**Background**
A firm that rents out warehouse equipment wants a low, self-driving robot that runs under a loaded rack, lifts it, carries it and sets it down. Units change sites every few weeks, travel by lorry, and are worked hard by people who did not choose them.

**Goals**
- Carry racks of 1,000 kg, with the centre of gravity up to 600 mm above their underside and 50 mm off centre each way, without tipping in an emergency stop.
- Raise the rack's feet at least 20 mm, with the full lift in 12 s. The rack must stay up if power fails.
- Pick up a rack that stands 15 mm out of place.
- Reach 1.5 m/s empty and 0.7 m/s loaded, climb 4% ramps, and turn on the spot within a 1.4 m circle when empty.
- Work eight hours on a charge at an average of 240 W from a 48 V supply, and recharge unattended within two hours.
- Detect people all round to PL d, as ISO 3691-4 asks.

**Constraints**
- The racks rest on four flat pads, 140 mm square and 475 mm above the floor. Each has a sharp-edged 60 mm through hole, at least 25 mm deep; the holes lie on a 450 mm square. Rack legs stand 950 mm apart.
- Floors are dry indoor concrete, uneven by up to 3 mm between wheels. Protection is IP20.
- Mass is at most 300 kg, and the robot can be hoisted by crane.
- A dead robot can be pushed clear, and its battery is changed from outside.
- Volume is 200 a year.
- The maker assembles in its own hall and, like others in the trade, can call on foundries, machine shops, moulders, sheet-metal and welding firms, extruders, printers, coaters, and suppliers of drives, batteries and electronics.

# The design

**Loads and heights to work to**

1. **Rolling and lifting loads.** I allow 275 kg for the robot, so 1,275 kg rolls. A 4% ramp takes 500 N and rolling at 1.5% takes 188 N: 688 N at the floor. About 71 kg of deck and carriage rises with the rack, so the lift needs 10.5 kN.

2. **Height under the rack.** The deck's top works between 441 and 501 mm. Lowered, its 20 mm locating studs pass 14 mm under the pads. Raised, it lifts the rack 26 mm. The body is 760 x 930 mm, or 822 x 991 over the bumper caps.

**Keeping grip with and without a rack**

3. **Two drive wheels at the middle, four castors.** The robot turns about its own centre, in a circle of 1.19 m. Steered drive units would add two axes for sideways travel, which the brief doesn't ask for.

4. **Bogies, not springs.** Springs that press the drive wheels with half the empty robot's weight give 137.5 kg x 9.81 x 0.5 = 674 N of grip, less than the ramp needs. Much stiffer ones lift the empty robot off its castors. So a 20 mm beam joins each drive wheel to the front castor of its side and pivots 200 mm ahead of the axle. The castor is 150 mm further on. With a centred rack each drive wheel carries 1,275 x 350/550 / 2 x 150/350 = 174 kg and each castor 232 kg. Grip grows with the load.

5. **Pivot.** The wheel's centre lies 68 mm outside the beam's mid-plane. A step that puts 3 kN on it twists the pivot with about 200 N m. A 36 mm boss with two flanged bushes takes this on a hardened 30 mm pin. Polyurethane buffers end the swing at about 3 degrees each way.

**Driving 1,275 kg**

6. **Motor and gearbox.** A 750 W servo gives 2.39 N m x 15 x 0.92 = 33 N m at each wheel; the ramp needs 688 N x 0.08 m / 2 = 28 N m. At 3,000 rpm the 160 mm wheel runs at 1.68 m/s. The motor's peak would give 90 N m, enough to tip a rack in a stop, so the driver limits it to 60. The gearbox bears 110 N m. The brake holds 4 x 15 = 60 N m.

7. **Wheel on its own spindle.** Mounted on the gearbox output, the wheel would load it with 3 kN x 78 mm = 234 N m of bending. Instead the hub runs on two 6208 bearings on a fixed hollow spindle, and a keyed half shaft brings only torque. The tyre is TPU moulded into grooves and a knurl on an aluminium hub.

**Lifting level in little height**

8. **Four screws.** A scissor with 500 mm arms, folded to 80 mm, needs 10.5 kN / tan 9.2° = 65 kN to start, and fills the space for battery and electronics. Four Tr24 x 5 screws push straight up, close to the rack's pads. Their 4.2° lead angle holds the load at any thread friction above about 0.07, and the motor has a brake too.

9. **One motor, joined by shafts.** Four motors would need four brakes and would tilt the rack if one stopped. One 600 W servo drives bevel and worm gearboxes, 40:1 in all. It gives 1.91 x 40 x 0.68 x 0.35 x 2π / 0.005 = 22.8 kN, which I rate at 22, at 6.25 mm/s. The motor's peak could put 40 kN on one upper stop, whose M10 screw bears 34, so the driver caps the torque at 1.91 N m. That gives 23 kN, or 29 if the screws run at an efficiency of 0.45 instead of 0.35.

10. **Side loads kept off the screws.** A 12 mm ring plate ties the nuts to four hardened 25 mm posts, which slide in bushed sleeves. Aluminium columns stand above the nuts and carry the 8 mm deck. Both hard stops are on each screw, so the stopping force closes between screw and nut.

11. **A skirt round the gap.** The gap under the deck closes to about 8 mm and would pinch fingers; slow travel, lamps and speaker only warn. A skirt must be deeper than 8 + 60 = 68 mm to close it at full lift. This one is a strip of 1.5 mm sheet, 80 mm deep and 4 mm outside the body, welded under the edge of the deck, which is 772 x 942 mm. Four plugs in it come out for the grease gun, and small holes let the speaker's sound through.

**Seeing round the whole robot**

12. **An open slot between two tiers.** One scanner at the front leaves the rear blind. Two 270° scanners at opposite corners look through a 50 mm slot. Contact edges on the bumpers, two stop buttons and a two-channel controller complete the chain.

**Energy and wiring**

13. **Battery.** 48 V x 40 Ah = 1,920 Wh, which is eight hours at 240 W. It slides out at the rear on a tray. Two contacts charge it at 27 A: 40 / 27 = 1.5 h.

14. **Cables.** The battery's main cables run low, clamped along the right side web. Signal cables run over the lift plate and rise inside the neck, clear of the scan plane. The motor cables move with the bogies, so they leave angled plugs and pass a window with rubber edging.

**Making 200 a year**

- Frame, beams, lifting frame and deck: S355 plate, laser-cut. No patterns or press tools are needed. The lift plate's top is faced after welding, so that seven gearboxes stand true.
- Shells, covers and skirt: laser-cut sheet, flat, rolled or folded. Corners of 85 mm radius let a strip be rolled.
- Screws, spindles, pins, posts and studs: turned. Bearing seats are cut in one chucking with the faces that locate them.
- Trays and mounting plates: laser-cut aluminium.
- Moulded: tyres, polycarbonate lamp lenses and rubber bumper caps, since these shapes repeat.
- Bought: motors, gearboxes, couplings, bearings, castors, battery, electronics, scanners and contact edges.

**Assembly and service**

1. Weld, machine and coat the frame; fit buffers, rear castors and tray guides.
2. Build each bogie, raise it into the frame and pin it from inside.
3. Dowel the centre gearbox, then work outward to the jacks. With all nuts down on their collars, clamp the four setting couplings; this levels the deck.
4. Fit the power plate from below, then scanners, lower shell, bumpers, battery and rear panel.
5. Add the upper tier and controls, then posts, lifting frame, columns, top cover and deck.

Four screws free the rear panel for a battery change. The nuts are greased through nipples under the raised deck, behind the skirt's plugs. With the robot hoisted, the power plate comes out and the pivot pins are drawn through its opening.

**Check against the brief**

- *1,000 kg lifted:* met, 22 kN against 10.5. A run into the upper stops at full speed is to be tested.
- *Castors, rated 400 kg:* met standing on a flat floor, where a rack 50 mm off both ways puts up to about 330 kg on a rear one. Missed in hard stops: in reverse, 1 m/s² takes that to about 440 kg, and a forward stop on the brakes puts about 420 kg on a front one. They must be stronger, rated for such stops on an uneven floor, and may be taller.
- *3 mm floor:* missed at the rear. I estimate that the loaded frame follows about 2 mm before a rear castor lifts. The other then carries 464 kg, and one drive wheel loses more than half its grip. This is the price of fixing the rear castors to the frame, so they need rubber mounts; how soft has to be worked out against sway.
- *Tipping:* a centred rack tips at 2.3 m/s², one 50 mm forward at 1.8. The brakes and rolling resistance give 1.3. The motors' full peak would give 1.8 or more; limited to 60 N m at each wheel, they give 2 x 60 / 0.08 / 1,275 + 0.15 = 1.3 as well; to be tested. Reverse stops unload the drive wheels and need testing too.
- *Rack raised 20 mm:* 26 by geometry, less deck sag and the squash of tyres and rear castor mounts; to be tested.
- *Lift in 12 s:* met, 60 / 6.25 = 9.6 s.
- *Rack stays up:* self-locking and braked; to be tested under vibration.
- *15 mm misplacement:* the studs catch 22 mm by geometry; whether a 1,000 kg rack slides down their flanks is to be tested.
- *Speeds and ramp:* 1.68 m/s and 33 N m meet the figures; rolling resistance is to be tested.
- *Turning circle and rack legs:* met, 1.19 m against 1.4, and 822 mm between legs 950 apart.
- *Eight hours:* missed once the battery wears. A new one just meets it, with no reserve; to be tested. It must have 50 Ah: 48 x 50 x 0.8 = 1,920 Wh when worn to 80%. The bay is full, so whether 50 Ah fits the same case has to be settled with the battery's maker.
- *Two-hour charge:* 1.5 h at 27 A for the 40 Ah that eight hours use. An emptied 50 Ah battery takes 50 / 27 = 1.9 h plus the taper at the end; to be tested. Charging unattended isn't shown: it needs a dock with a charger, which has still to be designed.
- *PL d all round:* parts chosen for it; the whole chain is to be assessed. Missed for someone lying down: ISO 3691-4 tests with a 200 mm body and the slot starts at 236. Scanners must look out lower; where has to be worked out.
- *IP20:* missed from below, where a finger can pass through a 154 mm castor well to the bare main terminal beside the bus links. The links and their terminals need covers; the rest is to be tested.
- *300 kg:* about 275 without the open points below, to be weighed.
- *Hoisting:* met by the eye bolts with vertical slings; the upward pull through the jacks' gearboxes is to be tested. Four M8 eye bolts take the studs' places, 140 kg each. Under a rigid frame two of them might carry everything, which is too much for a robot above 280 kg. So each robot comes with a lifting beam in three bars: one under the crane's hook, and one hung by its middle from each end. It keeps the slings vertical and loads all four bolts alike, with 300 / 4 = 75 kg at most.
- *Pushing a dead robot:* a separate cell opens the wheel brakes; push force to be tested.
- *Battery from outside:* met, the 350 mm tray leaves through an opening 422 mm wide, and the battery's top, at 178 mm, passes under the lift plate at 186 and the rim at 230.

**Open points**

Not yet in the model that follows:
- castors, mounts, scanners, the bus links' covers, the charging dock, the lifting beam, whose bars have still to be sized, and proof that the larger battery fits, which hold up its release;
- the battery itself, which can follow.

design.py (build123d, millimetres) builds the pieces and their assembly, and ends with product, the parts list, where each made piece names the folder of its shop programs. Its other words: bodies: what moves as one, the first standing still; joins: how the copies of a body hold; joints: a tree, each at 0 in the pose drawn; stops: copies that meet at the end of a range; couples: gears, screws, belts and cables; rolls: how it runs on the floor; cables: drawn only; order: each copy with the way it comes from, and how far; show: about six seconds of the product at work; along: threaded on before the wire is fixed; carries: the load of its use; yearly: how many are made in a year; spec: the ratings, loads, sizes and flows of such a product; drives: what moves each axis; tools: tool points with their payload. Part 1 of 5:

FILE: design.py
"""Under-ride lifting mobile robot for 1000 kg: two drive wheels on bogies, four castors, and a deck on four coupled screw jacks."""
import math

from build123d import *


# Body; the control panel is at -y, the front
BODY_W, BODY_L, HEIGHT, CORNER = 760, 930, 440, 85
CLEARANCE, LOWER_TOP, UPPER_BOTTOM, UPPER_TOP = 30, 236, 286, 425
LOWER_T, SHEET_T, RIM_T, RIM_W, FLOOR_T = 2, 1.5, 4, 20, 2
CORNER_X, CORNER_Y = BODY_W / 2 - CORNER, BODY_L / 2 - CORNER
ARCH_R, ARCH_Z = 90, 78
NAME_PLATE, NAME_PLATE_AT, NAME_PLATE_HOLE = (124, 18), (98, 200), 3  # rivet holes on the left side
COVER_PITCH, COVER_EDGE, COVER_GAP = 185, 12, 0.5
GRILLE_Z, GRILLE_PITCH, GRILLE_COUNT, GRILLE_D, SPEAKER_HOLES = 357, 10.3, (11, 9), 5.5, (138, 55)
SEAM = 0.2  # root gap of the shells' butt welds
NECK_W, NECK_L, NECK_R, NECK_H = 608, 654, 32, 53
DOOR_W, DOOR_GAP, DOOR_SCREW_X, DOOR_SCREW_Z, REAR_CUP_X = 463, 0.5, 221, (85, 209), 168  # rear service panel
STRIP_W, STRIP_H, STRIP_X, STRIP_Z = 36, 150, 229, sum(DOOR_SCREW_Z) / 2  # backing strips of that panel
SHELL_TAB_Y, SHELL_TAB_W, SHELL_PLAY, NOTCH_FLARE = 230, 20, 0.3, 4  # the lower shell stands on four tabs of the base plate, behind the bumper

# Controls, lamps and bumpers
CUP_X, CUP_Z, STOP_CUP, SWITCH_CUP, CUP_WINDOW_R = 180, 177, (70, 28), (58, 22), 5  # cups: clear width, depth
PANEL_Z, BUTTON_PITCH, BUTTON_HOLE, PANEL_HOLE = 192, 52.5, 19.2, 22.3
BUTTON_X, SOCKET_X = [BUTTON_PITCH * k for k in (-2, -1, 0, 1)], 2 * BUTTON_PITCH
ANTENNA_X, ANTENNA_Z, ANTENNA_HOLE = 250, 201, 12.2
LAMP_Z, LAMP_H, LAMP_LEG, LAMP_SCREW, LAMP_WIRE, WIRE_HOLE = 153, 36, 48, 39, 10, 7  # leg, screw and wire: from the end of the corner
LENS_T, LENS_WALL, DOME_W, DOME_H, DOME_LEG = 2, 2.4, 32, 6.4, 17
LED_COUNT, LED_PITCH = 17, 9.5
BUMPER_Z, BUMPER_H, BUMPER_W, BUMPER_NOSE, BUMPER_END, CAP_L = 46, 28, 30, 8, 104, 14
BUMPER_SEAM, BUMPER_SEAM_D = 9, 2  # the groove between the edge's foot and its chamber
CHAMBER_AT, CHAMBER_W, CHAMBER_H, PLUG_L = 18, 14, 18, 10
RAIL_T, RAIL_H, RAIL_END, RAIL_END_X, RAIL_SIDE_Y, EDGE_WIRE_Y = 3, 22, BUMPER_END + 2, 195, (125, 340), 170
RAIL_PAD, RAIL_GAP, RAIL_WIRE_HOLE, EDGE_LIP = (30, 14), 2, 10, 1.5  # the rail stands off on pads, and the rubber's lips hook behind it
RAIL_FACE = RAIL_GAP + RAIL_T
PANEL_EDGE_END, CORNER_EDGE_END = DOOR_W / 2 - CAP_L - 0.5, DOOR_W / 2 + CAP_L + 1  # the rear panel takes its own length of bumper with it
CORNER_LUG_X, PANEL_WIRE_X, RAIL_SHORT = 270, -140, RAIL_END - BUMPER_END
CHARGE_Z, CHARGE_BLOCK, CHARGE_HOLES, CHARGE_WINDOW = 115, (150, 60, 16), (132, 42), (108, 34)
CONTACT, CONTACT_T, CONTACTS, CONTACT_SUNK, CONTACT_R = 40, 8, [(30, 0), (-30, 0)], 5, 6  # plus, minus
CONTACT_SEAT, STEM_D, STEM_HOLE, STEM_HEAD, STEM_HEAD_T = CHARGE_BLOCK[2] - CONTACT_SUNK, 12, 12.5, 18, 5
KEY_AT, RELAY, RELAY_AT, CONNECTOR, CONNECTOR_AT, UNIT_PITCH = (-REAR_CUP_X, 200), (40, 40, 45), (105, CHARGE_Z), (90, 30, 30), (0, 205), 26  # on the rear panel

# Deck
DECK_T, STROKE, DECK_EDGE = 8, 60, 0.5
SKIRT_GAP, SKIRT_T, SKIRT_H, SKIRT_HOLE = 4, 1.5, 80, 20  # it still overlaps the upper shell at full lift, so that no finger gets under the deck
SENSOR_LEAD = 1  # the limit sensors switch so far before each stop
TRAVEL = STROKE + 2 * SENSOR_LEAD
DECK_Z = HEIGHT - DECK_T
STUD_AT, STUD_D, STUD_TIP, STUD_H, STUD_PILOT, PILOT_DEPTH, STUD_SEAT, STUD_BORE = 225, 54, 16, 20, 21, 2, 10, 13.5
EYE_NUT, EYE_NUT_HOLE = (14, 6.5, 0.9), 10.5  # weld nuts M8 under the studs; with the studs off they take four eye bolts M8 to DIN 580, 140 kg each, to hoist the robot
DISC_D, DISC_T, DISC_PCD, HATCH_D = 152, 4, 132, 112
JACK_X, JACK_Y, COLUMN_PCD = 254, 279, 64
BLANK_X, BLANK_Y, BLANK_PITCH = 106, 225, 20  # threads for a top module, shut by screws

# Frame
BASE_T, WEB_T, BULKHEAD_T, PLATE_T, LIFT_Z = 8, 10, 6, 10, 195
LIFT_T, FACED_Y = PLATE_T - 1, 330  # the lift plate is faced after welding, up to the scanners' shelves
BASE_Z, UNDER_Z, SHELF_Z = CLEARANCE + BASE_T, LIFT_Z - LIFT_T, LIFT_Z - LIFT_T + PLATE_T
BULKHEAD_Y, TUNNEL_W, TUNNEL_TOP, SPINE_W, WELL_R = 60, 104, 136, 28, 77
SPINE_R = 20  # roots of the base plate's spine, which bends sideways as the frame twists on an uneven floor; the motors rise past them
BAY_WINDOW, BAY_Y, MOTOR_WAY, MOTOR_WAY_Z = (250, 290), 245, (230, 52, 12), 112
BELLY, BELLY_Y, BELLY_GAP = (352, 332), -238, 1  # the power plate is let in from below
BELLY_LUG, BELLY_EDGE, BELLY_LUG_X, BELLY_LUG_Y = (40, 30), 13, 108, -110
CLEAT, CLEAT_PITCH, CLEAT_Y, CLEAT_Z = (36, 30, 27), 20, (-190, 0, 275), 154  # twin clamp to DIN 3015-3
LUG_W, SHELL_LUG, SHELL_LUG_T, SHELL_LUG_SLOPE = 80, (14, 30), 10, (5, 14)
LIFT_PLATE = (610, 650)
POST_X, POST_Y, POST_AF, POST_STUD, POST_RELIEF = 280, 190, 19, 12, (6.2, 2)

# Bogies and castors
AXLE_Z, BEAM_X, BEAM_T, BEAM_TOP, BEAM_PLAY = 80, 274, 20, 151, 0.5
# The frame stands on the two pivots and the rear castors. With 1000 kg centred 600 above the raised deck it tips forward from 2.3 m/s2;
# the brakes give 1.3, and so do the motors at their drivers' limit. At rest that load may stand 245 ahead of the centre, beyond the studs
PIVOT_Y, PIVOT_D, BOGIE_SWING, BUFFER_ARM, BUFFER_D, BUFFER_H = -200, 30, 3, 100, 30, 30
BUSH_OD, BUSH_L, BUSH_FLANGE, BUSH_FLANGE_T = 34, 14, 42, 2
BOSS_D, BOSS_L, BOSS_PLAY, BUFFER_STUD = 50, 36, 0.2, 8  # the long boss takes the 200 N m of the overhung wheel at a step at 45 MPa on the bushes
FORK_GAP = BOSS_L + 2 * (BUSH_FLANGE_T + BEAM_PLAY)
WEB_IN, LUG_IN = BEAM_X - FORK_GAP / 2 - WEB_T, BEAM_X + FORK_GAP / 2
PIN_L, PIN_SLOT, PIN_SLOT_DEPTH, PIN_TAP, KEEPER, KEEPER_PITCH, KEEPER_Z = FORK_GAP + 2 * WEB_T + 10, 4.2, 5, 16, (60, 26, 4), 40, 25
CASTOR_Y, CASTOR_H, CASTOR_D, CASTOR_TRAIL, CASTOR_PLATE, CASTOR_HOLES = 350, 102, 75, 25, (100, 85, 5), (80, 60)  # standard 100 x 85 top plate
PAD_TOP = CASTOR_H + PLATE_T

# Drive wheels; heights along the axle are from the beam's outer face
WHEEL_D, TYRE_W, HUB_D, HUB_FACE, WHEEL_RATIO = 160, 60, 144, 88, 15
RIM_GROOVE, RIM_GROOVE_W, RIM_GROOVE_PITCH = HUB_D - 3, 6, 18  # three grooves in the knurled rim key the tyre
FLANGE_D, FLANGE_T, FLANGE_PCD, STEP_D, STEP_T, CAP_D, CAP_T = 108, 6, 94, 78, 3, 46, 5
SHAFT_END = HUB_FACE + FLANGE_T + STEP_T
HALF_END = SHAFT_END - 0.2  # so that the cap draws the shaft's shoulder against the flange
GEARBOX_D, GEARBOX_L, GEARBOX_PILOT, GEARBOX_PCD = 80, 95, 60, 70  # size 80 planetary gearbox
MOTOR_W, MOTOR_L, MOTOR_PILOT, MOTOR_PCD, MOTOR_FLANGE, MOTOR_SHAFT = 80, 150, 70, 90, 8, (19, 35)  # 80 mm servo flange
MOTOR_KEY, MOTOR_KEY_Z, MOTOR_POWER, MOTOR_ENCODER, SOCKET_H = (6, 6, 25, 3.5), 20, 105, 135, 10
MOTOR_PLUG, ENCODER_PLUG = (20, 32, 16, 35), (20, 20, 12, 30)  # angled plugs: socket, height of the tail's axis, tail's diameter and length
BEARING_BORE, BEARING_OD, BEARING_W, BEARING_Z = 40, 80, 18, 27  # 6208
SEAL_BORE, SEAL_OD, SEAL_W, SEAL_Z, SPINDLE_FLANGE, SPINDLE_BORE, RELIEF_D = 50, 72, 8, 17, 8, 33, 37.7
LOCK_Z = BEARING_Z + 2 * BEARING_W
OUTPUT_FLOOR, END_ROOM = -32, 2  # the gearbox's blind bore, from its mounting face; the half shaft floats in it, since the hub's bearings place it
HALF_START = OUTPUT_FLOOR - BEAM_T + END_ROOM
HALF_D, HALF_KEY, HALF_KEY_Z, FLANGE_KEY_L = 25, (8, 7, 28, 4), (HALF_START + 17, 88.5), 22  # keys to DIN 6885: width, height, length, depth in the shaft

# Lift
LINE_H, WORM_OFFSET, WORM_RATIO, BEVEL_RATIO, BOX = 42, 32, 10, 2, 84
LINE_Z, CROSS_Y = LIFT_Z + LINE_H, JACK_Y - WORM_OFFSET
FOOT_T, JACK_HOLES, BOX_HOLES, MOTOR_AT = 10, [(-36, -32), (36, -32), (25, 62), (-25, 62)], (104, 60), 80
JACK_DOWELS, BOX_DOWELS, DOWEL_D, DOWEL_HOLE, DOWEL_L = [(-36, 62), (36, 62)], [(52, 16), (-52, -16)], 6, 5.97, 16
LINE_D, LINE_KEY, LINE_KEY_AT, BOX_STUB, COUPLING_D, COUPLING_L, COUPLING_BORE = 14, (5, 5, 16, 3), 10, 66, 35, 50, 20
SPIDER = COUPLING_L - 2 * COUPLING_BORE
LINE_L = CROSS_Y - 2 * BOX_STUB - 2 * SPIDER
WORM_STUB = BOX_STUB + JACK_X - CROSS_Y
THRUST_SEAT, THRUST_BORE, THRUST_OD, THRUST_H = 58, 25, 42, 11  # 51105
COLLAR_D, JACK_SEAL_OD, JACK_SEAL_W, JACK_H = 38, 52, 7, 78  # a lip seal on the screw's collar keeps the grease in that bearing, and the dust out
SCREW_D, LEAD, FLANK, THREAD_PLAY, CREST_PLAY = 24, 5, 15, 0.1, 0.25  # Tr24 x 5, ISO 2904
JOURNAL_D, JOURNAL_Z, SCREW_KEY, SCREW_KEY_Z = 18, 10, (6, 6, 28, 3.5), 31
FRAME_Z, FRAME_T, FRAME_WINDOW, FRAME_WAIST, LOBE_R = 300, 12, (344, 470), (464, 560), 45
NUT_D, NUT_L, NUT_FLANGE, NUT_PCD, COLUMN_D, COLUMN_SEAT = 36, 42, 12, 58, 80, 76
NUT_Z, COLUMN_L = FRAME_Z - NUT_FLANGE, DECK_Z - FRAME_Z - FRAME_T
COLLAR_TOP, STOP_Z = NUT_Z - LIFT_Z, NUT_Z + NUT_L + TRAVEL - LIFT_Z  # both stops are on the screw itself, so that no other piece feels them
THREAD_FROM = COLLAR_TOP + 2 * LEAD
STOP_D, STOP_H, TANG_W, TANG_H, TANG_PLAY = 34, 14, 14, 6, 0.1  # the whole drive on one screw gives 23 kN; the collar's M10 bears 34, and the tang takes the torque
SCREW_TOP = STOP_Z + TANG_H
WASHER_T, END_WASHER_D = 5, 28
NIPPLE_Z, NIPPLE_SEAT, NIPPLE_SPOT = 66, COLUMN_D / 2 - 1, 12  # with the deck up, the nipples stand in the gap under it
GREASE_R, GREASE_D, GALLERY_D, GALLERY_H, GREASE_HOLE = 23.5, 7, 46, 5, 3  # down the column, round the nut and into its thread
GREASE_Z = 5.5 * LEAD  # in the root of the thread
GUIDE_X, GUIDE_Y, GUIDE_D, GUIDE_L, GUIDE_PLAY = 205, 160, 25, 170, 0.08
GUIDE_SEAT = GUIDE_D + 0.6  # a post stands in its sleeve, on its circlip, before its screw draws it to the frame
CLIP_GROOVE, CLIP_SLOT, CLIP_T, CLIP_Z = 23.9, 1.3, 1.2, GUIDE_L - 5  # DIN 471
SLEEVE_D, SLEEVE_FLANGE, SLEEVE_FOOT, SLEEVE_PILOT, SLEEVE_PCD, SLEEVE_H = 38, 66, 8, 6, 53, FRAME_Z - LIFT_Z - 4
LINER_OD, LINER_L, WIPER_OD, WIPER_H = 28, 25, 33, 5
FLAG_X, FLAG_Y, FLAG_PITCH, FLAG_T, FLAG_W, FLAG_BACK, FLAG_FOOT = 106, 225, 20, 10, 36, 22, 32  # on the lifting frame, so that the sensors are set with the deck off
BRACKET_T, BRACKET_H, BRACKET_Y, BRACKET_FOOT, BRACKET_HOLE, SENSOR_SLOT, SENSOR_GAP, SENSOR_SET = 2, 108, 198, 32, 22, 12.4, 2, 3
SENSOR_Z = (FRAME_Z + FRAME_T + SENSOR_LEAD, FRAME_Z + FRAME_T + FLAG_T + SENSOR_LEAD + STROKE)

# Scanners
SCANNER_X, SCANNER_Y, SCANNER_OPENING = 298, 383, 86
SCANNER_W, SCANNER_H, SCANNER_HOLES, MOUNT_T, MOUNT_EAR, SPACER_H = 80, 95, 62, 5, 13, 8  # the smallest scanners for PL d
SCANNER_BODY, SCANNER_HOOD, SCANNER_CAP, SCANNER_PORTS, SCANNER_PORT_Z = 42, 32, 70, (-30, -14), 14
LEVEL_X, LEVEL_Y, LEVEL_BACK, SHELF, SHELF_TIP = 10, 48, 48, (150, 112), 24
LEVEL_HOLES, MOUNT_Z = [(LEVEL_X, -LEVEL_Y), (LEVEL_X, LEVEL_Y), (-LEVEL_BACK, 0)], SHELF_Z + SPACER_H
LID, LID_AT, LID_HOLES = (108, 132), -5, [(-20, -55), (-20, 55)]  # round each scanner's cap, on the upper tier's floor

# Battery and electrics
BATTERY, BATTERY_Y, BATTERY_HOLES, HANDLE_Z, BREAKER_AT = (300, 330, 135), 237, (270, 240), 62, (-10, 112)
MAIN_PLUG, CHARGE_PLUG = (16, 26, 14, 35), (12, 26, 11, 28)
BATTERY_PORTS = {"plus": (120, 121, MAIN_PLUG[0]), "minus": (55, 121 - CLEAT_PITCH, MAIN_PLUG[0]), "charge plus": (-40, 20, CHARGE_PLUG[0]), "charge minus": (40, 20, CHARGE_PLUG[0]), "can": (-78, 108, 12)}
TRAY_T, TRAY_W, TRAY_WINDOW, TRAY_TAB_X, TAB_W, TAB_TAPER, TAIL_X, TAIL_Y, TAIL_HOLE, DRAWER_END = 5, 350, (220, 250), 60, 30, 5, 110, 430, 7, 445
TRAY_PLAY, TRACK_X, TRACK_Y, TRACK_ENDS, TRACK_T, TRACK_MOUTH, LIP_W, LIP_T = 0.5, 194, (90, 245, 400), (70, 450), 6, (10, 30), 40, 4  # the tray's guides, and the lips that hold it down
PLUNGER_AT, PLUNGER_PIN, PLUNGER_THREAD, DRAW = (165, 430), 5, 17, 250  # the tray stops so far out, until the plunger is pulled
DRAWER_Y = BULKHEAD_Y + BULKHEAD_T
MOUNTING_T, CONTROL = 6, (336, 440)
POWER_Z, CONTROL_Z = BASE_Z, UPPER_BOTTOM + FLOOR_T + MOUNTING_T
CONTROL_HOLES, FLOOR_WINDOW, FRONT_RISER, REAR_RISER, SPEAKER_WAY, GROMMET_HOLE = (300, 426), (310, 400), -175, 107, (100, -312), 16
EAR_T, EAR = 3, 12  # the units' fixing ears
HARNESS_CLAMP, HARNESS_X, HARNESS_Y, SIGNAL_Z = (84, 16, 16), 113, 207, LIFT_Z + 9
MAIN_LUG, CHARGE_LUG = (12, 2, 30, 7.5, 5.5, 11), (10, 1.7, 23, 5.5, 3.8, 8)  # ring terminals, 16 and 6 mm2: palm's width and thickness, length, tube, bore, barrel
DRIVER, DRIVER_AT = (40, 126, 65), [(-60, -155), (25, -155), (110, -155)]
DRIVER_PORTS = {"motor": (-10, 50), "encoder": (10, 28), "can in": (-10, 12), "can out": (10, 12), "safety": (10, -9), "logic in": (-10, -26), "logic out": (10, -26), "supply": (0, -48)}
RELEASE, RELEASE_AT, RELEASE_PORTS = (56, 90, 60), (-130, -181), {"in": (0, -32), "out": (12, 0), "key": (12, 32)}
BUS_Y, BUS_PITCH, BUS_H, TERMINAL_X, LINK_W, LINK_T = -320, 70, 60, 15, 16, 3
FUSE_AT, CONTACTOR_AT, BLOCK_AT = (135, BUS_Y), [(135 - k * BUS_PITCH, BUS_Y) for k in (1, 2)], (135 - 3 * BUS_PITCH, BUS_Y)
FUSE, FUSE_PORTS = (50, 50, 50), {"tap": (0, -17)}
CONTACTOR, CONTACTOR_PORTS = (52, 52, 50), {"control": (0, 17)}
BLOCK, BLOCK_PORTS = (50, 96, 50), {"left": (-14, 38), "right": (0, 38), "lift": (14, 38), "tap": (10, -36), "converter": (-12, -36), "control": (0, 20)}
CONVERTER, CONVERTER_AT, CONVERTER_PORTS = (56, 110, 40), (-143, BUS_Y), {"in": (-8, -36), "out": (-10, 40), "drivers": (13, 40)}
SAFETY, SAFETY_AT = (150, 80, 50), (80, -92)
SAFETY_PORTS = {name: (-60 + 24 * (k % 6), -26 + 26 * (k // 6)) for k, name in enumerate(
    ["left drive", "right drive", "precharge", "second contactor", "lift drive", "first contactor",
     "front edge", "front stop", "reset", "lan", "front scanner", "right edge",
     "supply", "left edge", "low", "rear scanner", "rear panel", "high"])}
COMPUTER, COMPUTER_AT = (150, 80, 50), (-75, 32)
COMPUTER_PORTS = {"can": (-60, -24), "speaker": (60, -24), "serial": (-20, -24), "supply": (10, -24), "lan": (60, 5), "battery": (-20, 24), "inertial": (45, 24)}
ROUTER, ROUTER_AT = (110, 70, 35), (90, 25)
ROUTER_PORTS = {"left antenna": (-40, -20), "socket": (0, -20), "front scanner": (20, -20), "right antenna": (42, -20), "supply": (-40, 0), "lan": (-15, 20), "safety": (-22, -20), "rear scanner": (42, 20)}
INERTIAL, INERTIAL_AT, INERTIAL_PORTS = (40, 36, 20), (0, 150), {"data": (0, 0)}
BOARD, BOARD_AT, BOARD_HOLES, STANDOFF_H = (140, 100, 1.6), (-85, -85), (128, 88), 10
BOARD_PLUGS = {"supply": (-50, -40), "lamp 1": (-35, -40), "button 1": (-21, -40), "button 2": (-7, -40), "button 3": (7, -40), "button 4": (21, -40), "lamp 2": (35, -40),
               "lamp 4": (-50, 40), "serial": (-8, 40), "computer": (8, 40), "router": (22, 40), "lamp 3": (36, 40), "safety": (50, 40)}

# Fits and standard sizes
RUNNING, PRESSED = 0.04, 0.02  # taken off a shaft that slides or turns; added to a bearing seat, taken off a keyseat
HUB_BORE, SPINDLE_SEAT = BEARING_OD - 0.05, BEARING_BORE - 0.015  # R7 still grips the rings that turn when the aluminium is warm; the others slide on g6 and are clamped by the nut
CLINCH, CLINCH_H, CLINCH_SHANK = {4: (7.9, 5.4), 5: (8.7, 6.4)}, 2, 0.9  # self-clinching nuts: body, hole
CLINCH_HOLE = CLINCH[4][1]
PITCH = {3: 0.5, 4: 0.7, 5: 0.8, 6: 1, 8: 1.25, 10: 1.5}
TAP_DRILL = {3: 2.5, 4: 3.3, 5: 4.2, 6: 5, 8: 6.8, 10: 8.5}
CLEAR = {3: 3.4, 4: 4.5, 5: 5.5, 6: 6.6, 8: 9, 10: 11}
HEAD = {3: 5.5, 4: 7, 5: 8.5, 6: 10, 8: 13, 10: 16}
HEX_KEY = {3: 2.5, 4: 3, 5: 4, 6: 5, 8: 6, 10: 8}
SUNK_HEAD, DRILL_POINT = 2.24, 140
UP, DOWN = (Align.CENTER, Align.CENTER, Align.MIN), (Align.CENTER, Align.CENTER, Align.MAX)

# Turned pieces: corners of the half section as (diameter, height) or (diameter, height, chamfer), up the outside and down the inside
PIN_SECTION = [(0, 0), (PIVOT_D - RUNNING, 0, 1.5), (PIVOT_D - RUNNING, PIN_L, 1), (0, PIN_L)]
BOSS_SECTION = [(BUSH_OD, -BOSS_L / 2, BUSH_FLANGE_T), (BOSS_D, -BOSS_L / 2, 0.5), (BOSS_D, BOSS_L / 2, 0.5), (BUSH_OD, BOSS_L / 2, BUSH_FLANGE_T)]
SPINDLE_SECTION = [(SPINDLE_BORE, -8, 0.5), (GEARBOX_PILOT - RUNNING, -8, 1), (GEARBOX_PILOT - RUNNING, 0), (90, 0, 0.5), (90, SPINDLE_FLANGE, 0.5), (SEAL_BORE, SPINDLE_FLANGE), (SEAL_BORE, BEARING_Z, 1),
                   (SPINDLE_SEAT, BEARING_Z), (SPINDLE_SEAT, LOCK_Z - 3), (RELIEF_D, LOCK_Z - 3), (RELIEF_D, LOCK_Z), (SPINDLE_SEAT, LOCK_Z), (SPINDLE_SEAT, LOCK_Z + 10, 1), (SPINDLE_BORE, LOCK_Z + 10, 0.5)]
TYRE_Z = HUB_FACE - TYRE_W / 2
RIM_GROOVES = [TYRE_Z + k * RIM_GROOVE_PITCH for k in (-1, 0, 1)]
RIM_LINE = [(HUB_D, HUB_FACE - TYRE_W), *((d, z + side * RIM_GROOVE_W / 2) for z in RIM_GROOVES for d, side in ((HUB_D, -1), (RIM_GROOVE, -1), (RIM_GROOVE, 1), (HUB_D, 1))), (HUB_D, HUB_FACE)]
HUB_SECTION = [(SEAL_OD, SEAL_Z - 1, 0.8), (96, SEAL_Z - 1, 1), (96, HUB_FACE - TYRE_W), *RIM_LINE, (HUB_BORE, HUB_FACE, 1), (HUB_BORE, BEARING_Z), (SEAL_OD, BEARING_Z)]
SPIGOT_Z = LOCK_Z + 0.1  # just off the bearing, so that the flange seats on the hub
FLANGE_SECTION = [(68, SPIGOT_Z, 0.5), (HUB_BORE - RUNNING, SPIGOT_Z, 1), (HUB_BORE - RUNNING, HUB_FACE), (FLANGE_D, HUB_FACE, 0.3), (FLANGE_D, HUB_FACE + FLANGE_T, 0.8), (STEP_D, HUB_FACE + FLANGE_T),
                  (STEP_D, SHAFT_END, 1), (HALF_D, SHAFT_END, 0.5), (HALF_D, LOCK_Z + 11, 0.5), (68, LOCK_Z + 11)]
HALF_SECTION = [(0, HALF_START), (HALF_D - RUNNING, HALF_START, 1), (HALF_D - RUNNING, -14), (30, -14, 0.5), (30, LOCK_Z + 11, 0.5), (HALF_D - RUNNING, LOCK_Z + 11),
                (HALF_D - RUNNING, HALF_END, 1), (0, HALF_END)]
LINE_SECTION = [(0, 0), (LINE_D - RUNNING, 0, 0.5), (LINE_D - RUNNING, LINE_L, 0.5), (0, LINE_L)]
COLLAR_Z, ROOT_D = THRUST_SEAT + THRUST_H, SCREW_D - LEAD - 2 * CREST_PLAY
SCREW_SECTION = [(0, JOURNAL_Z), (JOURNAL_D - RUNNING, JOURNAL_Z, 0.8), (JOURNAL_D - RUNNING, THRUST_SEAT), (THRUST_BORE + PRESSED, THRUST_SEAT, 0.8), (THRUST_BORE + PRESSED, COLLAR_Z), (COLLAR_D, COLLAR_Z, 0.5),
                 (COLLAR_D, COLLAR_TOP, 1.5), (18, COLLAR_TOP), (18, THREAD_FROM), (SCREW_D, THREAD_FROM), (SCREW_D, SCREW_TOP, 3), (0, SCREW_TOP)]
STOP_SECTION = [(CLEAR[10], 0), (STOP_D, 0, 0.5), (STOP_D, STOP_H, 1), (CLEAR[10], STOP_H)]
NUT_SECTION = [(SCREW_D - LEAD, 0), (COLUMN_D, 0, 0.5), (COLUMN_D, NUT_FLANGE, 0.5), (NUT_D - RUNNING, NUT_FLANGE), (NUT_D - RUNNING, NUT_L, 1), (SCREW_D - LEAD, NUT_L)]
COLUMN_SECTION = [(GALLERY_D, 0), (COLUMN_D, 0, 0.5), (COLUMN_D, COLUMN_L, 1), (NUT_D, COLUMN_L, 0.5), (NUT_D, GALLERY_H, 1), (GALLERY_D, GALLERY_H)]
GUIDE_SECTION = [(0, 0), (GUIDE_D - GUIDE_PLAY, 0, 2), (GUIDE_D - GUIDE_PLAY, CLIP_Z), (CLIP_GROOVE, CLIP_Z), (CLIP_GROOVE, CLIP_Z + CLIP_SLOT), (GUIDE_D - GUIDE_PLAY, CLIP_Z + CLIP_SLOT),
                 (GUIDE_D - GUIDE_PLAY, GUIDE_L, 0.5), (0, GUIDE_L)]
SLEEVE_SECTION = [(LINER_OD, -SLEEVE_PILOT, 1), (SLEEVE_D - RUNNING, -SLEEVE_PILOT, 1), (SLEEVE_D - RUNNING, 0), (SLEEVE_FLANGE, 0, 0.5), (SLEEVE_FLANGE, SLEEVE_FOOT, 0.5), (SLEEVE_D, SLEEVE_FOOT),
                  (SLEEVE_D, SLEEVE_H, 0.3), (WIPER_OD, SLEEVE_H, 0.3), (WIPER_OD, SLEEVE_H - WIPER_H - 1), (LINER_OD, SLEEVE_H - WIPER_H - 1, 0.8)]
POST_L, POST_D = UPPER_BOTTOM - LIFT_Z, POST_AF / math.cos(math.radians(30))
POST_SECTION = [(0, -POST_STUD), (8, -POST_STUD, 1), (8, -POST_RELIEF[1]), (POST_RELIEF[0], -POST_RELIEF[1]), (POST_RELIEF[0], 0), (POST_D, 0), (POST_D, POST_L),
                (POST_RELIEF[0], POST_L), (POST_RELIEF[0], POST_L + POST_RELIEF[1]), (8, POST_L + POST_RELIEF[1]), (8, POST_L + POST_STUD, 1.5), (0, POST_L + POST_STUD)]
STEM_SECTION = [(CLEAR[6], -STEM_HEAD_T), (STEM_HEAD, -STEM_HEAD_T), (STEM_HEAD, 0, 0.3), (STEM_D, 0), (STEM_D, CONTACT_SEAT, 0.3), (CLEAR[6], CONTACT_SEAT)]
STUD_SECTION = [(CLEAR[8], -PILOT_DEPTH + 0.2), (STUD_PILOT - 0.1, -PILOT_DEPTH + 0.2, 0.4), (STUD_PILOT - 0.1, 0), (STUD_D, 0), (STUD_D, 2), (STUD_TIP, STUD_H),
                (STUD_BORE, STUD_H), (STUD_BORE, STUD_SEAT), (CLEAR[8], STUD_SEAT)]


def washer_section(d, t, screw, chamfer=0.5):
    """A thick washer for a countersunk screw."""
    sink = SUNK_HEAD * screw
    return [(CLEAR[screw], 0), (d, 0), (d, t, chamfer), (sink, t), (CLEAR[screw], t - (sink - CLEAR[screw]) / 2)]


CAP_SECTION = washer_section(CAP_D, CAP_T, 5, 1.5)
WASHER_SECTION = washer_section(END_WASHER_D, WASHER_T, 6)


# Patterns

def quad(x, y):
    """Front left, front right, rear right, rear left."""
    return [(-x, -y), (x, -y), (x, y), (-x, y)]


def grid(pitch, at=(0, 0)):
    return [(at[0] + x, at[1] + y) for x, y in quad(pitch[0] / 2, pitch[1] / 2)]


def ring(pcd, count=4, start=45, at=(0, 0)):
    angles = [math.radians(start + 360 * k / count) for k in range(count)]
    return [(at[0] + pcd / 2 * math.cos(a), at[1] + pcd / 2 * math.sin(a)) for a in angles]


def lifted(points, z):
    return [(x, y, z) for x, y in points]


def placed(places, points):
    """The points of a unit's own plan, on the plate that carries it."""
    return [tuple((place * Pos(x, y)).position)[:2] for place in places for x, y in points]


def ears(size, at=(0, 0)):
    """The two fixing holes of an electrical unit."""
    return [(at[0], at[1] + side * (size[1] + EAR) / 2) for side in (-1, 1)]


def along(origin, axis, up=(0, 0, 1)):
    """A place whose z lies along the axis, and whose x points up."""
    return Location(Plane(origin, x_dir=up, z_dir=axis))


JACKS, GUIDES, POSTS, STUDS = quad(JACK_X, JACK_Y), quad(GUIDE_X, GUIDE_Y), quad(POST_X, POST_Y), quad(STUD_AT, STUD_AT)
JACK_PLACES = [Location((x, y, LIFT_Z), 180 * (y > 0)) for x, y in JACKS]
BOX_PLACES = [Location((0, -CROSS_Y, LINE_Z), 0), Location((0, CROSS_Y, LINE_Z), 180), Location((0, 0, LINE_Z), -90)]
SCANNER_PLACES = [Location((SCANNER_X, -SCANNER_Y, 0), -45), Location((-SCANNER_X, SCANNER_Y, 0), 135)]
COVER_HOLES = [(k * COVER_PITCH, side * (BODY_L / 2 - COVER_EDGE)) for side in (-1, 1) for k in (-1.5, -0.5, 0.5, 1.5)] + [(side * (BODY_W / 2 - COVER_EDGE), k * COVER_PITCH) for side in (-1, 1) for k in range(-2, 3)]
DECK_HOLES = [hole for at in JACKS for hole in ring(COLUMN_PCD, start=0, at=at)]
NUT_HOLES = [hole for at in JACKS for hole in ring(NUT_PCD, at=at)]
DISC_HOLES = ring(DISC_PCD, 6, 0)
BLANK_HOLES = [(side * BLANK_X + k * BLANK_PITCH / 2, BLANK_Y) for side in (-1, 1) for k in (-1, 1)]
FLAG_HOLES = [(side * FLAG_X + k * FLAG_PITCH / 2, FLAG_Y + FLAG_BACK) for side in (-1, 1) for k in (-1, 1)]
BRACKET_HOLES = [(x, BRACKET_Y - BRACKET_HOLE) for x, _ in FLAG_HOLES]
DOWELS = placed(JACK_PLACES, JACK_DOWELS) + placed(BOX_PLACES, BOX_DOWELS)
GEAR_FEET = placed(JACK_PLACES, JACK_HOLES) + placed(BOX_PLACES, grid(BOX_HOLES))
SLEEVE_HOLES = [hole for at in GUIDES for hole in ring(SLEEVE_PCD, at=at)]
LEVEL_SCREWS = placed(SCANNER_PLACES, LEVEL_HOLES)
BUFFERS = [(side * BEAM_X, PIVOT_Y + arm) for side in (-1, 1) for arm in (-BUFFER_ARM, BUFFER_ARM)]
TAIL_HOLES = [(-TAIL_X, TAIL_Y), (TAIL_X, TAIL_Y)]
TRACK_SCREW_X = (TRAY_W / 2 + TRAY_PLAY + TRACK_X) / 2
TRACK_HOLES = [(side * TRACK_SCREW_X, y) for side in (-1, 1) for y in TRACK_Y]
PANEL_UNIT_HOLES = [(x + side * UNIT_PITCH / 2, z) for x, z in (RELAY_AT, CONNECTOR_AT) for side in (-1, 1)]
BELLY_PLACES = [*(Location((side * BELLY_LUG_X, BELLY_Y - BELLY[1] / 2 + BELLY_EDGE, BASE_Z), -90) for side in (-1, 1)),
                *(Location((side * (BELLY[0] / 2 - BELLY_EDGE), BELLY_LUG_Y, BASE_Z), 90 - 90 * side) for side in (-1, 1))]
BELLY_HOLES, CLEAT_HOLES = placed(BELLY_PLACES, [(0, 0)]), [(y, CLEAT_Z) for y in CLEAT_Y]
LID_SCREWS = placed(SCANNER_PLACES, LID_HOLES)
POWER_HOLES = [hole for size, at in [*((DRIVER, at) for at in DRIVER_AT), (FUSE, FUSE_AT), *((CONTACTOR, at) for at in CONTACTOR_AT), (BLOCK, BLOCK_AT), (CONVERTER, CONVERTER_AT), (RELEASE, RELEASE_AT)]
               for hole in ears(size, at)]
UNIT_HOLES = [hole for size, at in [(SAFETY, SAFETY_AT), (COMPUTER, COMPUTER_AT), (ROUTER, ROUTER_AT), (INERTIAL, INERTIAL_AT)] for hole in ears(size, at)]
GRILLE = [((i - (GRILLE_COUNT[0] - 1) / 2) * GRILLE_PITCH, GRILLE_Z + (j - (GRILLE_COUNT[1] - 1) / 2) * GRILLE_PITCH) for j in range(GRILLE_COUNT[1]) for i in range(GRILLE_COUNT[0])]

# The four walls, seen from outside: x runs to the right, y is the height
FRONT, REAR = Plane((0, -BODY_L / 2, 0), (1, 0, 0), (0, -1, 0)), Plane((0, BODY_L / 2, 0), (-1, 0, 0), (0, 1, 0))
LEFT, RIGHT = Plane((-BODY_W / 2, 0, 0), (0, -1, 0), (-1, 0, 0)), Plane((BODY_W / 2, 0, 0), (0, 1, 0), (1, 0, 0))
END_LUGS, REAR_LUGS, SIDE_LUGS = [-RAIL_END_X, RAIL_END_X], [-CORNER_LUG_X, CORNER_LUG_X], [side * y for side in (-1, 1) for y in RAIL_SIDE_Y]


def both(x, z, d):
    return [(-x, z, d), (x, z, d)]


# Round holes of the lower shell as (x, height, diameter)
LAMP_END_HOLES = both(CORNER_X - LAMP_SCREW, LAMP_Z, CLINCH_HOLE) + both(CORNER_X - LAMP_WIRE, LAMP_Z, WIRE_HOLE)
FRONT_HOLES = [*LAMP_END_HOLES, *both(RAIL_END_X, BUMPER_Z, CLEAR[6]), *both(ANTENNA_X, ANTENNA_Z, ANTENNA_HOLE), *((x, PANEL_Z, BUTTON_HOLE) for x in BUTTON_X), (SOCKET_X, PANEL_Z, PANEL_HOLE)]
SIDE_HOLES = [*both(CORNER_Y - LAMP_SCREW, LAMP_Z, CLINCH_HOLE), *((x, BUMPER_Z, CLEAR[6]) for x in SIDE_LUGS), (EDGE_WIRE_Y, BUMPER_Z, WIRE_HOLE)]
LEFT_HOLES = SIDE_HOLES + [(-EDGE_WIRE_Y, BUMPER_Z, WIRE_HOLE)] + [(x, z, NAME_PLATE_HOLE) for x, z in grid(NAME_PLATE, NAME_PLATE_AT)]
REAR_HOLES = LAMP_END_HOLES + both(CORNER_LUG_X, BUMPER_Z, CLEAR[6])
SHELL_NOTCH = [(-SHELL_TAB_W / 2 - SHELL_PLAY - NOTCH_FLARE, CLEARANCE), (SHELL_TAB_W / 2 + SHELL_PLAY + NOTCH_FLARE, CLEARANCE), (SHELL_TAB_W / 2 + SHELL_PLAY, BASE_Z), (-SHELL_TAB_W / 2 - SHELL_PLAY, BASE_Z)]
CUP_WINDOWS = [(-CUP_X, STOP_CUP[0]), (CUP_X, SWITCH_CUP[0])]
UPPER_HOLES = [(x, z, GRILLE_D) for x, z in GRILLE] + [(x, z, CLEAR[3]) for x, z in grid(SPEAKER_HOLES, (0, GRILLE_Z))]
SKIRT_PORT_Z = FRAME_Z + FRAME_T + NIPPLE_Z  # in line with the grease nipples, which rise with the deck
SKIRT_PORTS, SKIRT_GRILLE = both(JACK_Y, SKIRT_PORT_Z, SKIRT_HOLE), [(x, z, GRILLE_D) for x, z in GRILLE if z > DECK_Z - SKIRT_H + GRILLE_D]


# Sketches and tools that several pieces share

def chamfered(corners):
    """The (radius, height) points of a half section, with its chamfers."""
    points, out = [Vector(c[0] / 2, c[1]) for c in corners], []
    for k, (corner, p) in enumerate(zip(corners, points)):
        neighbours = (points[k - 1], points[(k + 1) % len(points)])
        out += [p + (n - p).normalized() * corner[2] for n in neighbours] if len(corner) > 2 else [p]
    return [(p.X, p.Y) for p in out]


def half_section(corners):
    with BuildSketch(Plane.XZ) as section:
        Polygon(*chamfered(corners), align=None)
    return section.sketch


def plan(inset=0):
    """The body's outline, set in by so much."""
    with BuildSketch() as outline:
        RectangleRounded(BODY_W - 2 * inset, BODY_L - 2 * inset, CORNER - inset)
    return outline.sketch


def scanner_opening():
    """A scanner lifts out through it on its mount, and a key reaches the levelling screws."""
    with BuildSketch() as opening:
        RectangleRounded(SCANNER_OPENING, SCANNER_OPENING, 4)
        with Locations((LEVEL_X, 0)):
            RectangleRounded(MOUNT_EAR + 5, 2 * LEVEL_Y + MOUNT_EAR + 5, 3)
        with Locations((-SCANNER_OPENING / 2, SCANNER_PORTS[1])):
            RectangleRounded(28, 48, 3)
    return opening.sketch


def angle_section(foot, leg, t):
    """A sheet angle with its heel at the origin, the foot along +y and the leg along +z, bent at a radius of one thickness."""
    with BuildSketch(Plane.YZ) as section:
        Polygon((0, 0), (foot, 0), (foot, t), (t, t), (t, leg), (0, leg), align=None)
        fillet(section.vertices().sort_by_distance((0, 0))[0], 2 * t)
        fillet(section.vertices().sort_by_distance((t, t))[0], t)
    return section.sketch


def channel_section(plane, clear, leg, t):
    """A sheet channel on z = 0, bent at a radius of one thickness."""
    with BuildSketch(plane) as section:
        with Locations((0, leg)):
            RectangleRounded(clear + 2 * t, 2 * leg, 2 * t)
            RectangleRounded(clear, 2 * leg - 2 * t, t, mode=Mode.SUBTRACT)
            Rectangle(2 * clear, 2 * leg, align=(Align.CENTER, Align.MIN), mode=Mode.SUBTRACT)
    return section.sketch


def pilot_depth(d, depth):
    return depth + 3 * PITCH[d]


def tapped(d, depth):
    """A blind tapped hole, down from the origin."""
    full, point = pilot_depth(d, depth), TAP_DRILL[d] / 2 / math.tan(math.radians(DRILL_POINT / 2))
    with BuildPart() as hole:
        revolve(half_section([(0, -full - point), (TAP_DRILL[d], -full), (TAP_DRILL[d], -depth), (d, -depth), (d, 0), (0, 0)]), Axis.Z)
    return hole.part


def keyseat(d, key, z, tight=0):
    """The room of a round-ended key on the +x side of a shaft; a seat that grips its key (P9, DIN 6885) is a little narrower."""
    with BuildPart() as seat:
        with BuildSketch(Plane.YZ.offset(d / 2 - key[3])):
            with Locations((0, z)):
                SlotOverall(key[2], key[0] - tight, rotation=90)
        extrude(amount=key[1])
    return seat.part


def keyway_top(d, key):
    return d / 2 - key[3] + key[1] + 0.3


def keyed_bore(d, key, z0, z1):
    with BuildPart() as bore:
        with BuildSketch(Plane.XY.offset(z0)):
            Circle(d / 2)
            Rectangle(keyway_top(d, key), key[0], align=(Align.MIN, Align.CENTER))
        extrude(amount=z1 - z0)
    return bore.part


def groove_width(r, outward):
    """The width of the Tr24 x 5 groove at a radius; it opens outward on the screw (1) and inward in the nut (-1)."""
    return (LEAD + THREAD_PLAY) / 2 + 2 * outward * (r - (SCREW_D - LEAD / 2) / 2) * math.tan(math.radians(FLANK))


def thread_turn(root, crest):
    """One turn of that groove."""
    outward = 1 if crest > root else -1
    with BuildPart() as groove:
        with BuildSketch(Plane.XZ):
            Polygon(*[(r, side * groove_width(r, outward) / 2) for r, side in ((root, -1), (crest, -1), (crest, 1), (root, 1))][::outward], align=None)
        sweep(path=Helix(LEAD, LEAD, SCREW_D / 2, mode=Mode.PRIVATE), is_frenet=True)
    return groove.part


# Welded frame

def make_base_plate():
    with BuildPart() as plate:
        with BuildSketch() as outline:
            add(plan(LOWER_T + 1))
            with Locations((0, -SHELL_TAB_Y), (0, SHELL_TAB_Y)):
                Rectangle(BODY_W, SHELL_TAB_W)  # the shell's tabs
            with BuildSketch(mode=Mode.PRIVATE) as side:
                with Locations((SPINE_W / 2, 0)):
                    RectangleRounded(BODY_W / 2, TUNNEL_W, SPINE_R, align=(Align.MIN, Align.CENTER))  # motor and gearbox
                with Locations((LUG_IN, 0)):
                    Rectangle(BODY_W / 2, 2 * ARCH_R, align=(Align.MIN, Align.CENTER))  # wheel
                with Locations((BEAM_X, 0)):
                    Rectangle(FORK_GAP, CASTOR_Y, align=(Align.CENTER, Align.MAX))  # bogie beam
                with Locations((BEAM_X, -CASTOR_Y), (BEAM_X, CASTOR_Y)):
                    Circle(WELL_R)
            add(side.sketch, mode=Mode.SUBTRACT)
            add(side.sketch.mirror(Plane.YZ), mode=Mode.SUBTRACT)
            with Locations((0, BAY_Y)):
                RectangleRounded(*BAY_WINDOW, 30, mode=Mode.SUBTRACT)
            with Locations((0, BELLY_Y)):
                RectangleRounded(*BELLY, 8 + BELLY_GAP, mode=Mode.SUBTRACT)
        extrude(outline.sketch, amount=BASE_T)
        for d, points in ((6, TAIL_HOLES), (5, TRACK_HOLES)):
            with Locations(*points):
                Hole(d / 2)
    return plate.part


WEB_FOOT, WEB_NOSE, WEB_TAIL, STAY_W = CASTOR_Y - WELL_R - 10, LIFT_PLATE[1] / 2 - 10, CASTOR_Y + CASTOR_PLATE[1] / 2 - 8, 40
WEB_END = [(WEB_FOOT, BASE_Z), (WEB_FOOT, 90), (WEB_FOOT + 22, PAD_TOP), (WEB_TAIL, PAD_TOP), (WEB_TAIL, PAD_TOP + 20), (WEB_NOSE, UNDER_Z)]


def make_castor_stay():
    """It stands outside the web, so that the rear castor's pad is carried on both sides."""
    with BuildPart() as stay:
        with BuildSketch():
            Polygon((WEB_FOOT - STAY_W, BASE_Z), *WEB_END, (WEB_FOOT - STAY_W, UNDER_Z), align=None)
        extrude(amount=BASE_T)
    return stay.part


KEEPER_HOLES = [(-KEEPER_PITCH / 2, KEEPER_Z), (KEEPER_PITCH / 2, KEEPER_Z)]
WEB_TAPS = CLEAT_HOLES + [(PIVOT_Y + y, AXLE_Z + z) for y, z in KEEPER_HOLES]


def make_side_web():
    """Drawn flat: x is the robot's y, and y its height."""
    with BuildPart() as web:
        with BuildSketch():
            Polygon((-WEB_FOOT, BASE_Z), *WEB_END, (-WEB_NOSE, UNDER_Z), (-WEB_NOSE, UNDER_Z - 25), (-WEB_FOOT, 105), align=None)
            with Locations((0, TUNNEL_TOP)):
                RectangleRounded(TUNNEL_W, 2 * TUNNEL_TOP, 12, align=(Align.CENTER, Align.MAX), mode=Mode.SUBTRACT)
            with Locations((160, 110)):
                RectangleRounded(130, 84, 25, mode=Mode.SUBTRACT)
            with Locations((-120, 110)):
                RectangleRounded(70, 84, 25, mode=Mode.SUBTRACT)
        extrude(amount=WEB_T)
        with Locations((PIVOT_Y, AXLE_Z)):
            Hole(PIVOT_D / 2)
        with Locations(*WEB_TAPS):
            Hole(6 / 2)
    return web.part


def make_bulkhead():
    with BuildPart() as bulkhead:
        with BuildSketch():
            Rectangle(2 * WEB_IN, UNDER_Z - BASE_Z, align=(Align.CENTER, Align.MIN))
            with Locations((0, MOTOR_WAY_Z)):
                RectangleRounded(*MOTOR_WAY, mode=Mode.SUBTRACT)
            with Locations((44 - WEB_IN, 104), (WEB_IN - 44, 104)):
                RectangleRounded(76, 74, 8, mode=Mode.SUBTRACT)  # battery cables
            with Locations((-TRAY_TAB_X, 0), (TRAY_TAB_X, 0)):
                Rectangle(TAB_W + 1, 2 * (TRAY_T + 0.6), mode=Mode.SUBTRACT)  # the battery tray's tabs
        extrude(amount=BULKHEAD_T)
    return bulkhead.part


def make_pivot_lug():
    with BuildPart() as lug:
        with BuildSketch():
            with Locations((0, BASE_Z - AXLE_Z)):
                Rectangle(LUG_W, UNDER_Z - BASE_Z, align=(Align.CENTER, Align.MIN))
        extrude(amount=WEB_T)
        Hole(PIVOT_D / 2)
    return lug.part


def make_shell_lug():
    """It stands across the shell, which slides down its slope; x points outward, and the screw lies on it."""
    (depth, height), (run, rise), foot = SHELL_LUG, SHELL_LUG_SLOPE, BASE_Z - BUMPER_Z
    with BuildPart() as lug:
        with BuildSketch():
            Polygon((-depth, foot), (0, foot), (0, foot + height - rise), (-run, foot + height), (-depth, foot + height), align=None)
        extrude(amount=SHELL_LUG_T / 2, both=True)
        with Locations(along((0, 0, 0), (1, 0, 0))):
            Hole(5 / 2)
    return lug.part


def make_belly_lug():
    """It lies on the base plate with its +x end, and overhangs the power plate."""
    with BuildPart() as lug:
        with BuildSketch():
            with Locations((1 - BELLY_EDGE, 0)):
                RectangleRounded(*BELLY_LUG, 5, align=(Align.MIN, Align.CENTER))
        extrude(amount=BASE_T)
        Hole(6 / 2)
    return lug.part


def make_castor_pad():
    with BuildPart() as pad:
        with BuildSketch():
            RectangleRounded(*CASTOR_PLATE[:2], 8)
        extrude(amount=PLATE_T)
        with Locations(*grid(CASTOR_HOLES)):
            Hole(8 / 2)
    return pad.part


LIFT_TAPS, CLAMP_HOLES = {8: GEAR_FEET + BUFFERS + POSTS, 6: SLEEVE_HOLES}, placed(SCANNER_PLACES, [(0, -20), (0, 20)])


def make_lift_plate():
    with BuildPart() as plate:
        with BuildSketch():
            RectangleRounded(*LIFT_PLATE, 15)
            with Locations(*SCANNER_PLACES), Locations((SHELF_TIP, 0)):
                RectangleRounded(*SHELF, 12, align=(Align.MAX, Align.CENTER))  # for the scanners
            with Locations(*quad(110, 137)):
                RectangleRounded(104, 116, 15, mode=Mode.SUBTRACT)  # cable ways
            with Locations(*quad(135, 257)):
                RectangleRounded(120, 76, 15, mode=Mode.SUBTRACT)
            with Locations((-150, 0), (150, 0)):
                RectangleRounded(170, 90, 15, mode=Mode.SUBTRACT)
            with Locations((0, -137), (0, 137)):
                RectangleRounded(56, 116, 15, mode=Mode.SUBTRACT)
            with Locations(*quad(206, 90)):
                Circle(26, mode=Mode.SUBTRACT)
        extrude(amount=PLATE_T)
        with Locations((0, 0, LIFT_T)):
            Box(BODY_W, 2 * FACED_Y, PLATE_T, align=UP, mode=Mode.SUBTRACT)
        for d, points in ((SLEEVE_D, GUIDES), (DOWEL_HOLE, DOWELS), *LIFT_TAPS.items(), (5, LEVEL_SCREWS), (CLEAR[8], CLAMP_HOLES)):
            with Locations(*points):
                Hole(d / 2)
    return plate.part


# Bogies

def make_bogie_beam():
    """Drawn flat: x is the robot's y, and y its height."""
    nose, rear, belly = -CASTOR_Y - CASTOR_PLATE[1] / 2 + 8, 47, CLEARANCE + 3
    with BuildPart() as beam:
        with BuildSketch():
            Polygon((PIVOT_Y - 32, belly), (25, belly), (rear, 55), (rear, BEAM_TOP - 22), (25, BEAM_TOP), (-320, BEAM_TOP), (nose, PAD_TOP + 18), (nose, PAD_TOP),
                    (-285, PAD_TOP), align=None)
            with Locations((-107, (belly + BEAM_TOP) / 2)):
                SlotOverall(104, 60, mode=Mode.SUBTRACT)
        extrude(amount=BEAM_T)
        with Locations((0, AXLE_Z)):
            Hole(GEARBOX_PILOT / 2)
        with Locations(*ring(GEARBOX_PCD, at=(0, AXLE_Z))):
            Hole(CLEAR[6] / 2)
        with Locations((PIVOT_Y, AXLE_Z)):
            Hole((BOSS_D + BOSS_PLAY) / 2)
    return beam.part


def make_pivot_boss():
    with BuildPart() as boss:
        revolve(half_section(BOSS_SECTION), Axis.Z)
    return boss.part


PIN_SLOT_Z, PIN_SLOT_R = 2 * WEB_T + FORK_GAP, 0.5


def make_pivot_pin():
    with BuildPart() as pin:
        revolve(half_section(PIN_SECTION), Axis.Z)
        with BuildSketch(Plane.XZ):
            with Locations((PIVOT_D / 2, PIN_SLOT_Z + PIN_SLOT / 2)):
                RectangleRounded(2 * PIN_SLOT_DEPTH, PIN_SLOT, PIN_SLOT_R)  # for the keeper
        extrude(amount=PIVOT_D / 2, both=True, mode=Mode.SUBTRACT)
        with Locations((0, 0, PIN_L)):
            add(tapped(8, PIN_TAP), mode=Mode.SUBTRACT)  # for a puller
    return pin.part

def make_keeper():
    with BuildPart() as keeper:
        with BuildSketch():
            with Locations((0, PIVOT_D / 2 - PIN_SLOT_DEPTH + PIN_SLOT_R)):
                RectangleRounded(*KEEPER[:2], 3, align=(Align.CENTER, Align.MIN))
        extrude(amount=KEEPER[2])
        with Locations(*KEEPER_HOLES):
            Hole(CLEAR[6] / 2)
    return keeper.part


def make_pivot_bush():
    with BuildPart() as bush:
        revolve(half_section([(PIVOT_D, -BUSH_L), (BUSH_OD, -BUSH_L, 0.5), (BUSH_OD, 0), (BUSH_FLANGE, 0), (BUSH_FLANGE, BUSH_FLANGE_T), (PIVOT_D, BUSH_FLANGE_T, 0.8)]), Axis.Z)
    return bush.part


def make_buffer():
    with BuildPart() as buffer:
        Cylinder(BUFFER_D / 2, BUFFER_H, align=DOWN)
        fillet(buffer.edges().sort_by(Axis.Z)[0], 2)
        Cylinder(8 / 2, BUFFER_STUD, align=UP)
    return buffer.part


def make_castor_plate():
    with BuildPart() as plate:
        with BuildSketch():
            RectangleRounded(*CASTOR_PLATE[:2], 8)
            with Locations(*grid(CASTOR_HOLES)):
                Circle(CLEAR[8] / 2, mode=Mode.SUBTRACT)
        extrude(amount=-CASTOR_PLATE[2])
        revolve(half_section([(0, -20), (28, -20), (28, -16), (20, -16), (20, -CASTOR_PLATE[2]), (0, -CASTOR_PLATE[2])]), Axis.Z)  # king pin
    return plate.part


CASTOR_AXLE = (0, CASTOR_TRAIL, CASTOR_D / 2 - CASTOR_H)


def make_castor_fork():
    with BuildPart() as fork:
        with BuildSketch(Plane.YZ):
            Polygon((-26, -23), (CASTOR_TRAIL - 14, CASTOR_AXLE[2] - 6), (CASTOR_TRAIL + 15, CASTOR_AXLE[2]), (28, -23), align=None)
            with Locations(CASTOR_AXLE[1:]):
                Circle(16)
                Circle(6.05, mode=Mode.SUBTRACT)
        extrude(amount=7, both=True)
        revolve(half_section([(0, -24), (68, -24, 3), (68, -CASTOR_PLATE[2], 1), (20.1, -CASTOR_PLATE[2]), (20.1, -15.9), (29, -15.9), (29, -21), (0, -21)]), Axis.Z)  # swivel head
    return fork.part


def make_castor_wheels():
    with BuildPart() as wheels:
        revolve(half_section([(0, 0), (12, 0), (12, 7.2), (30, 7.2), (30, 8), (CASTOR_D, 8, 2), (CASTOR_D, 30, 2), (56, 30), (52, 27), (22, 27), (22, 30), (0, 30)]), Axis.Z)
        mirror(about=Plane.XY)
    return wheels.part
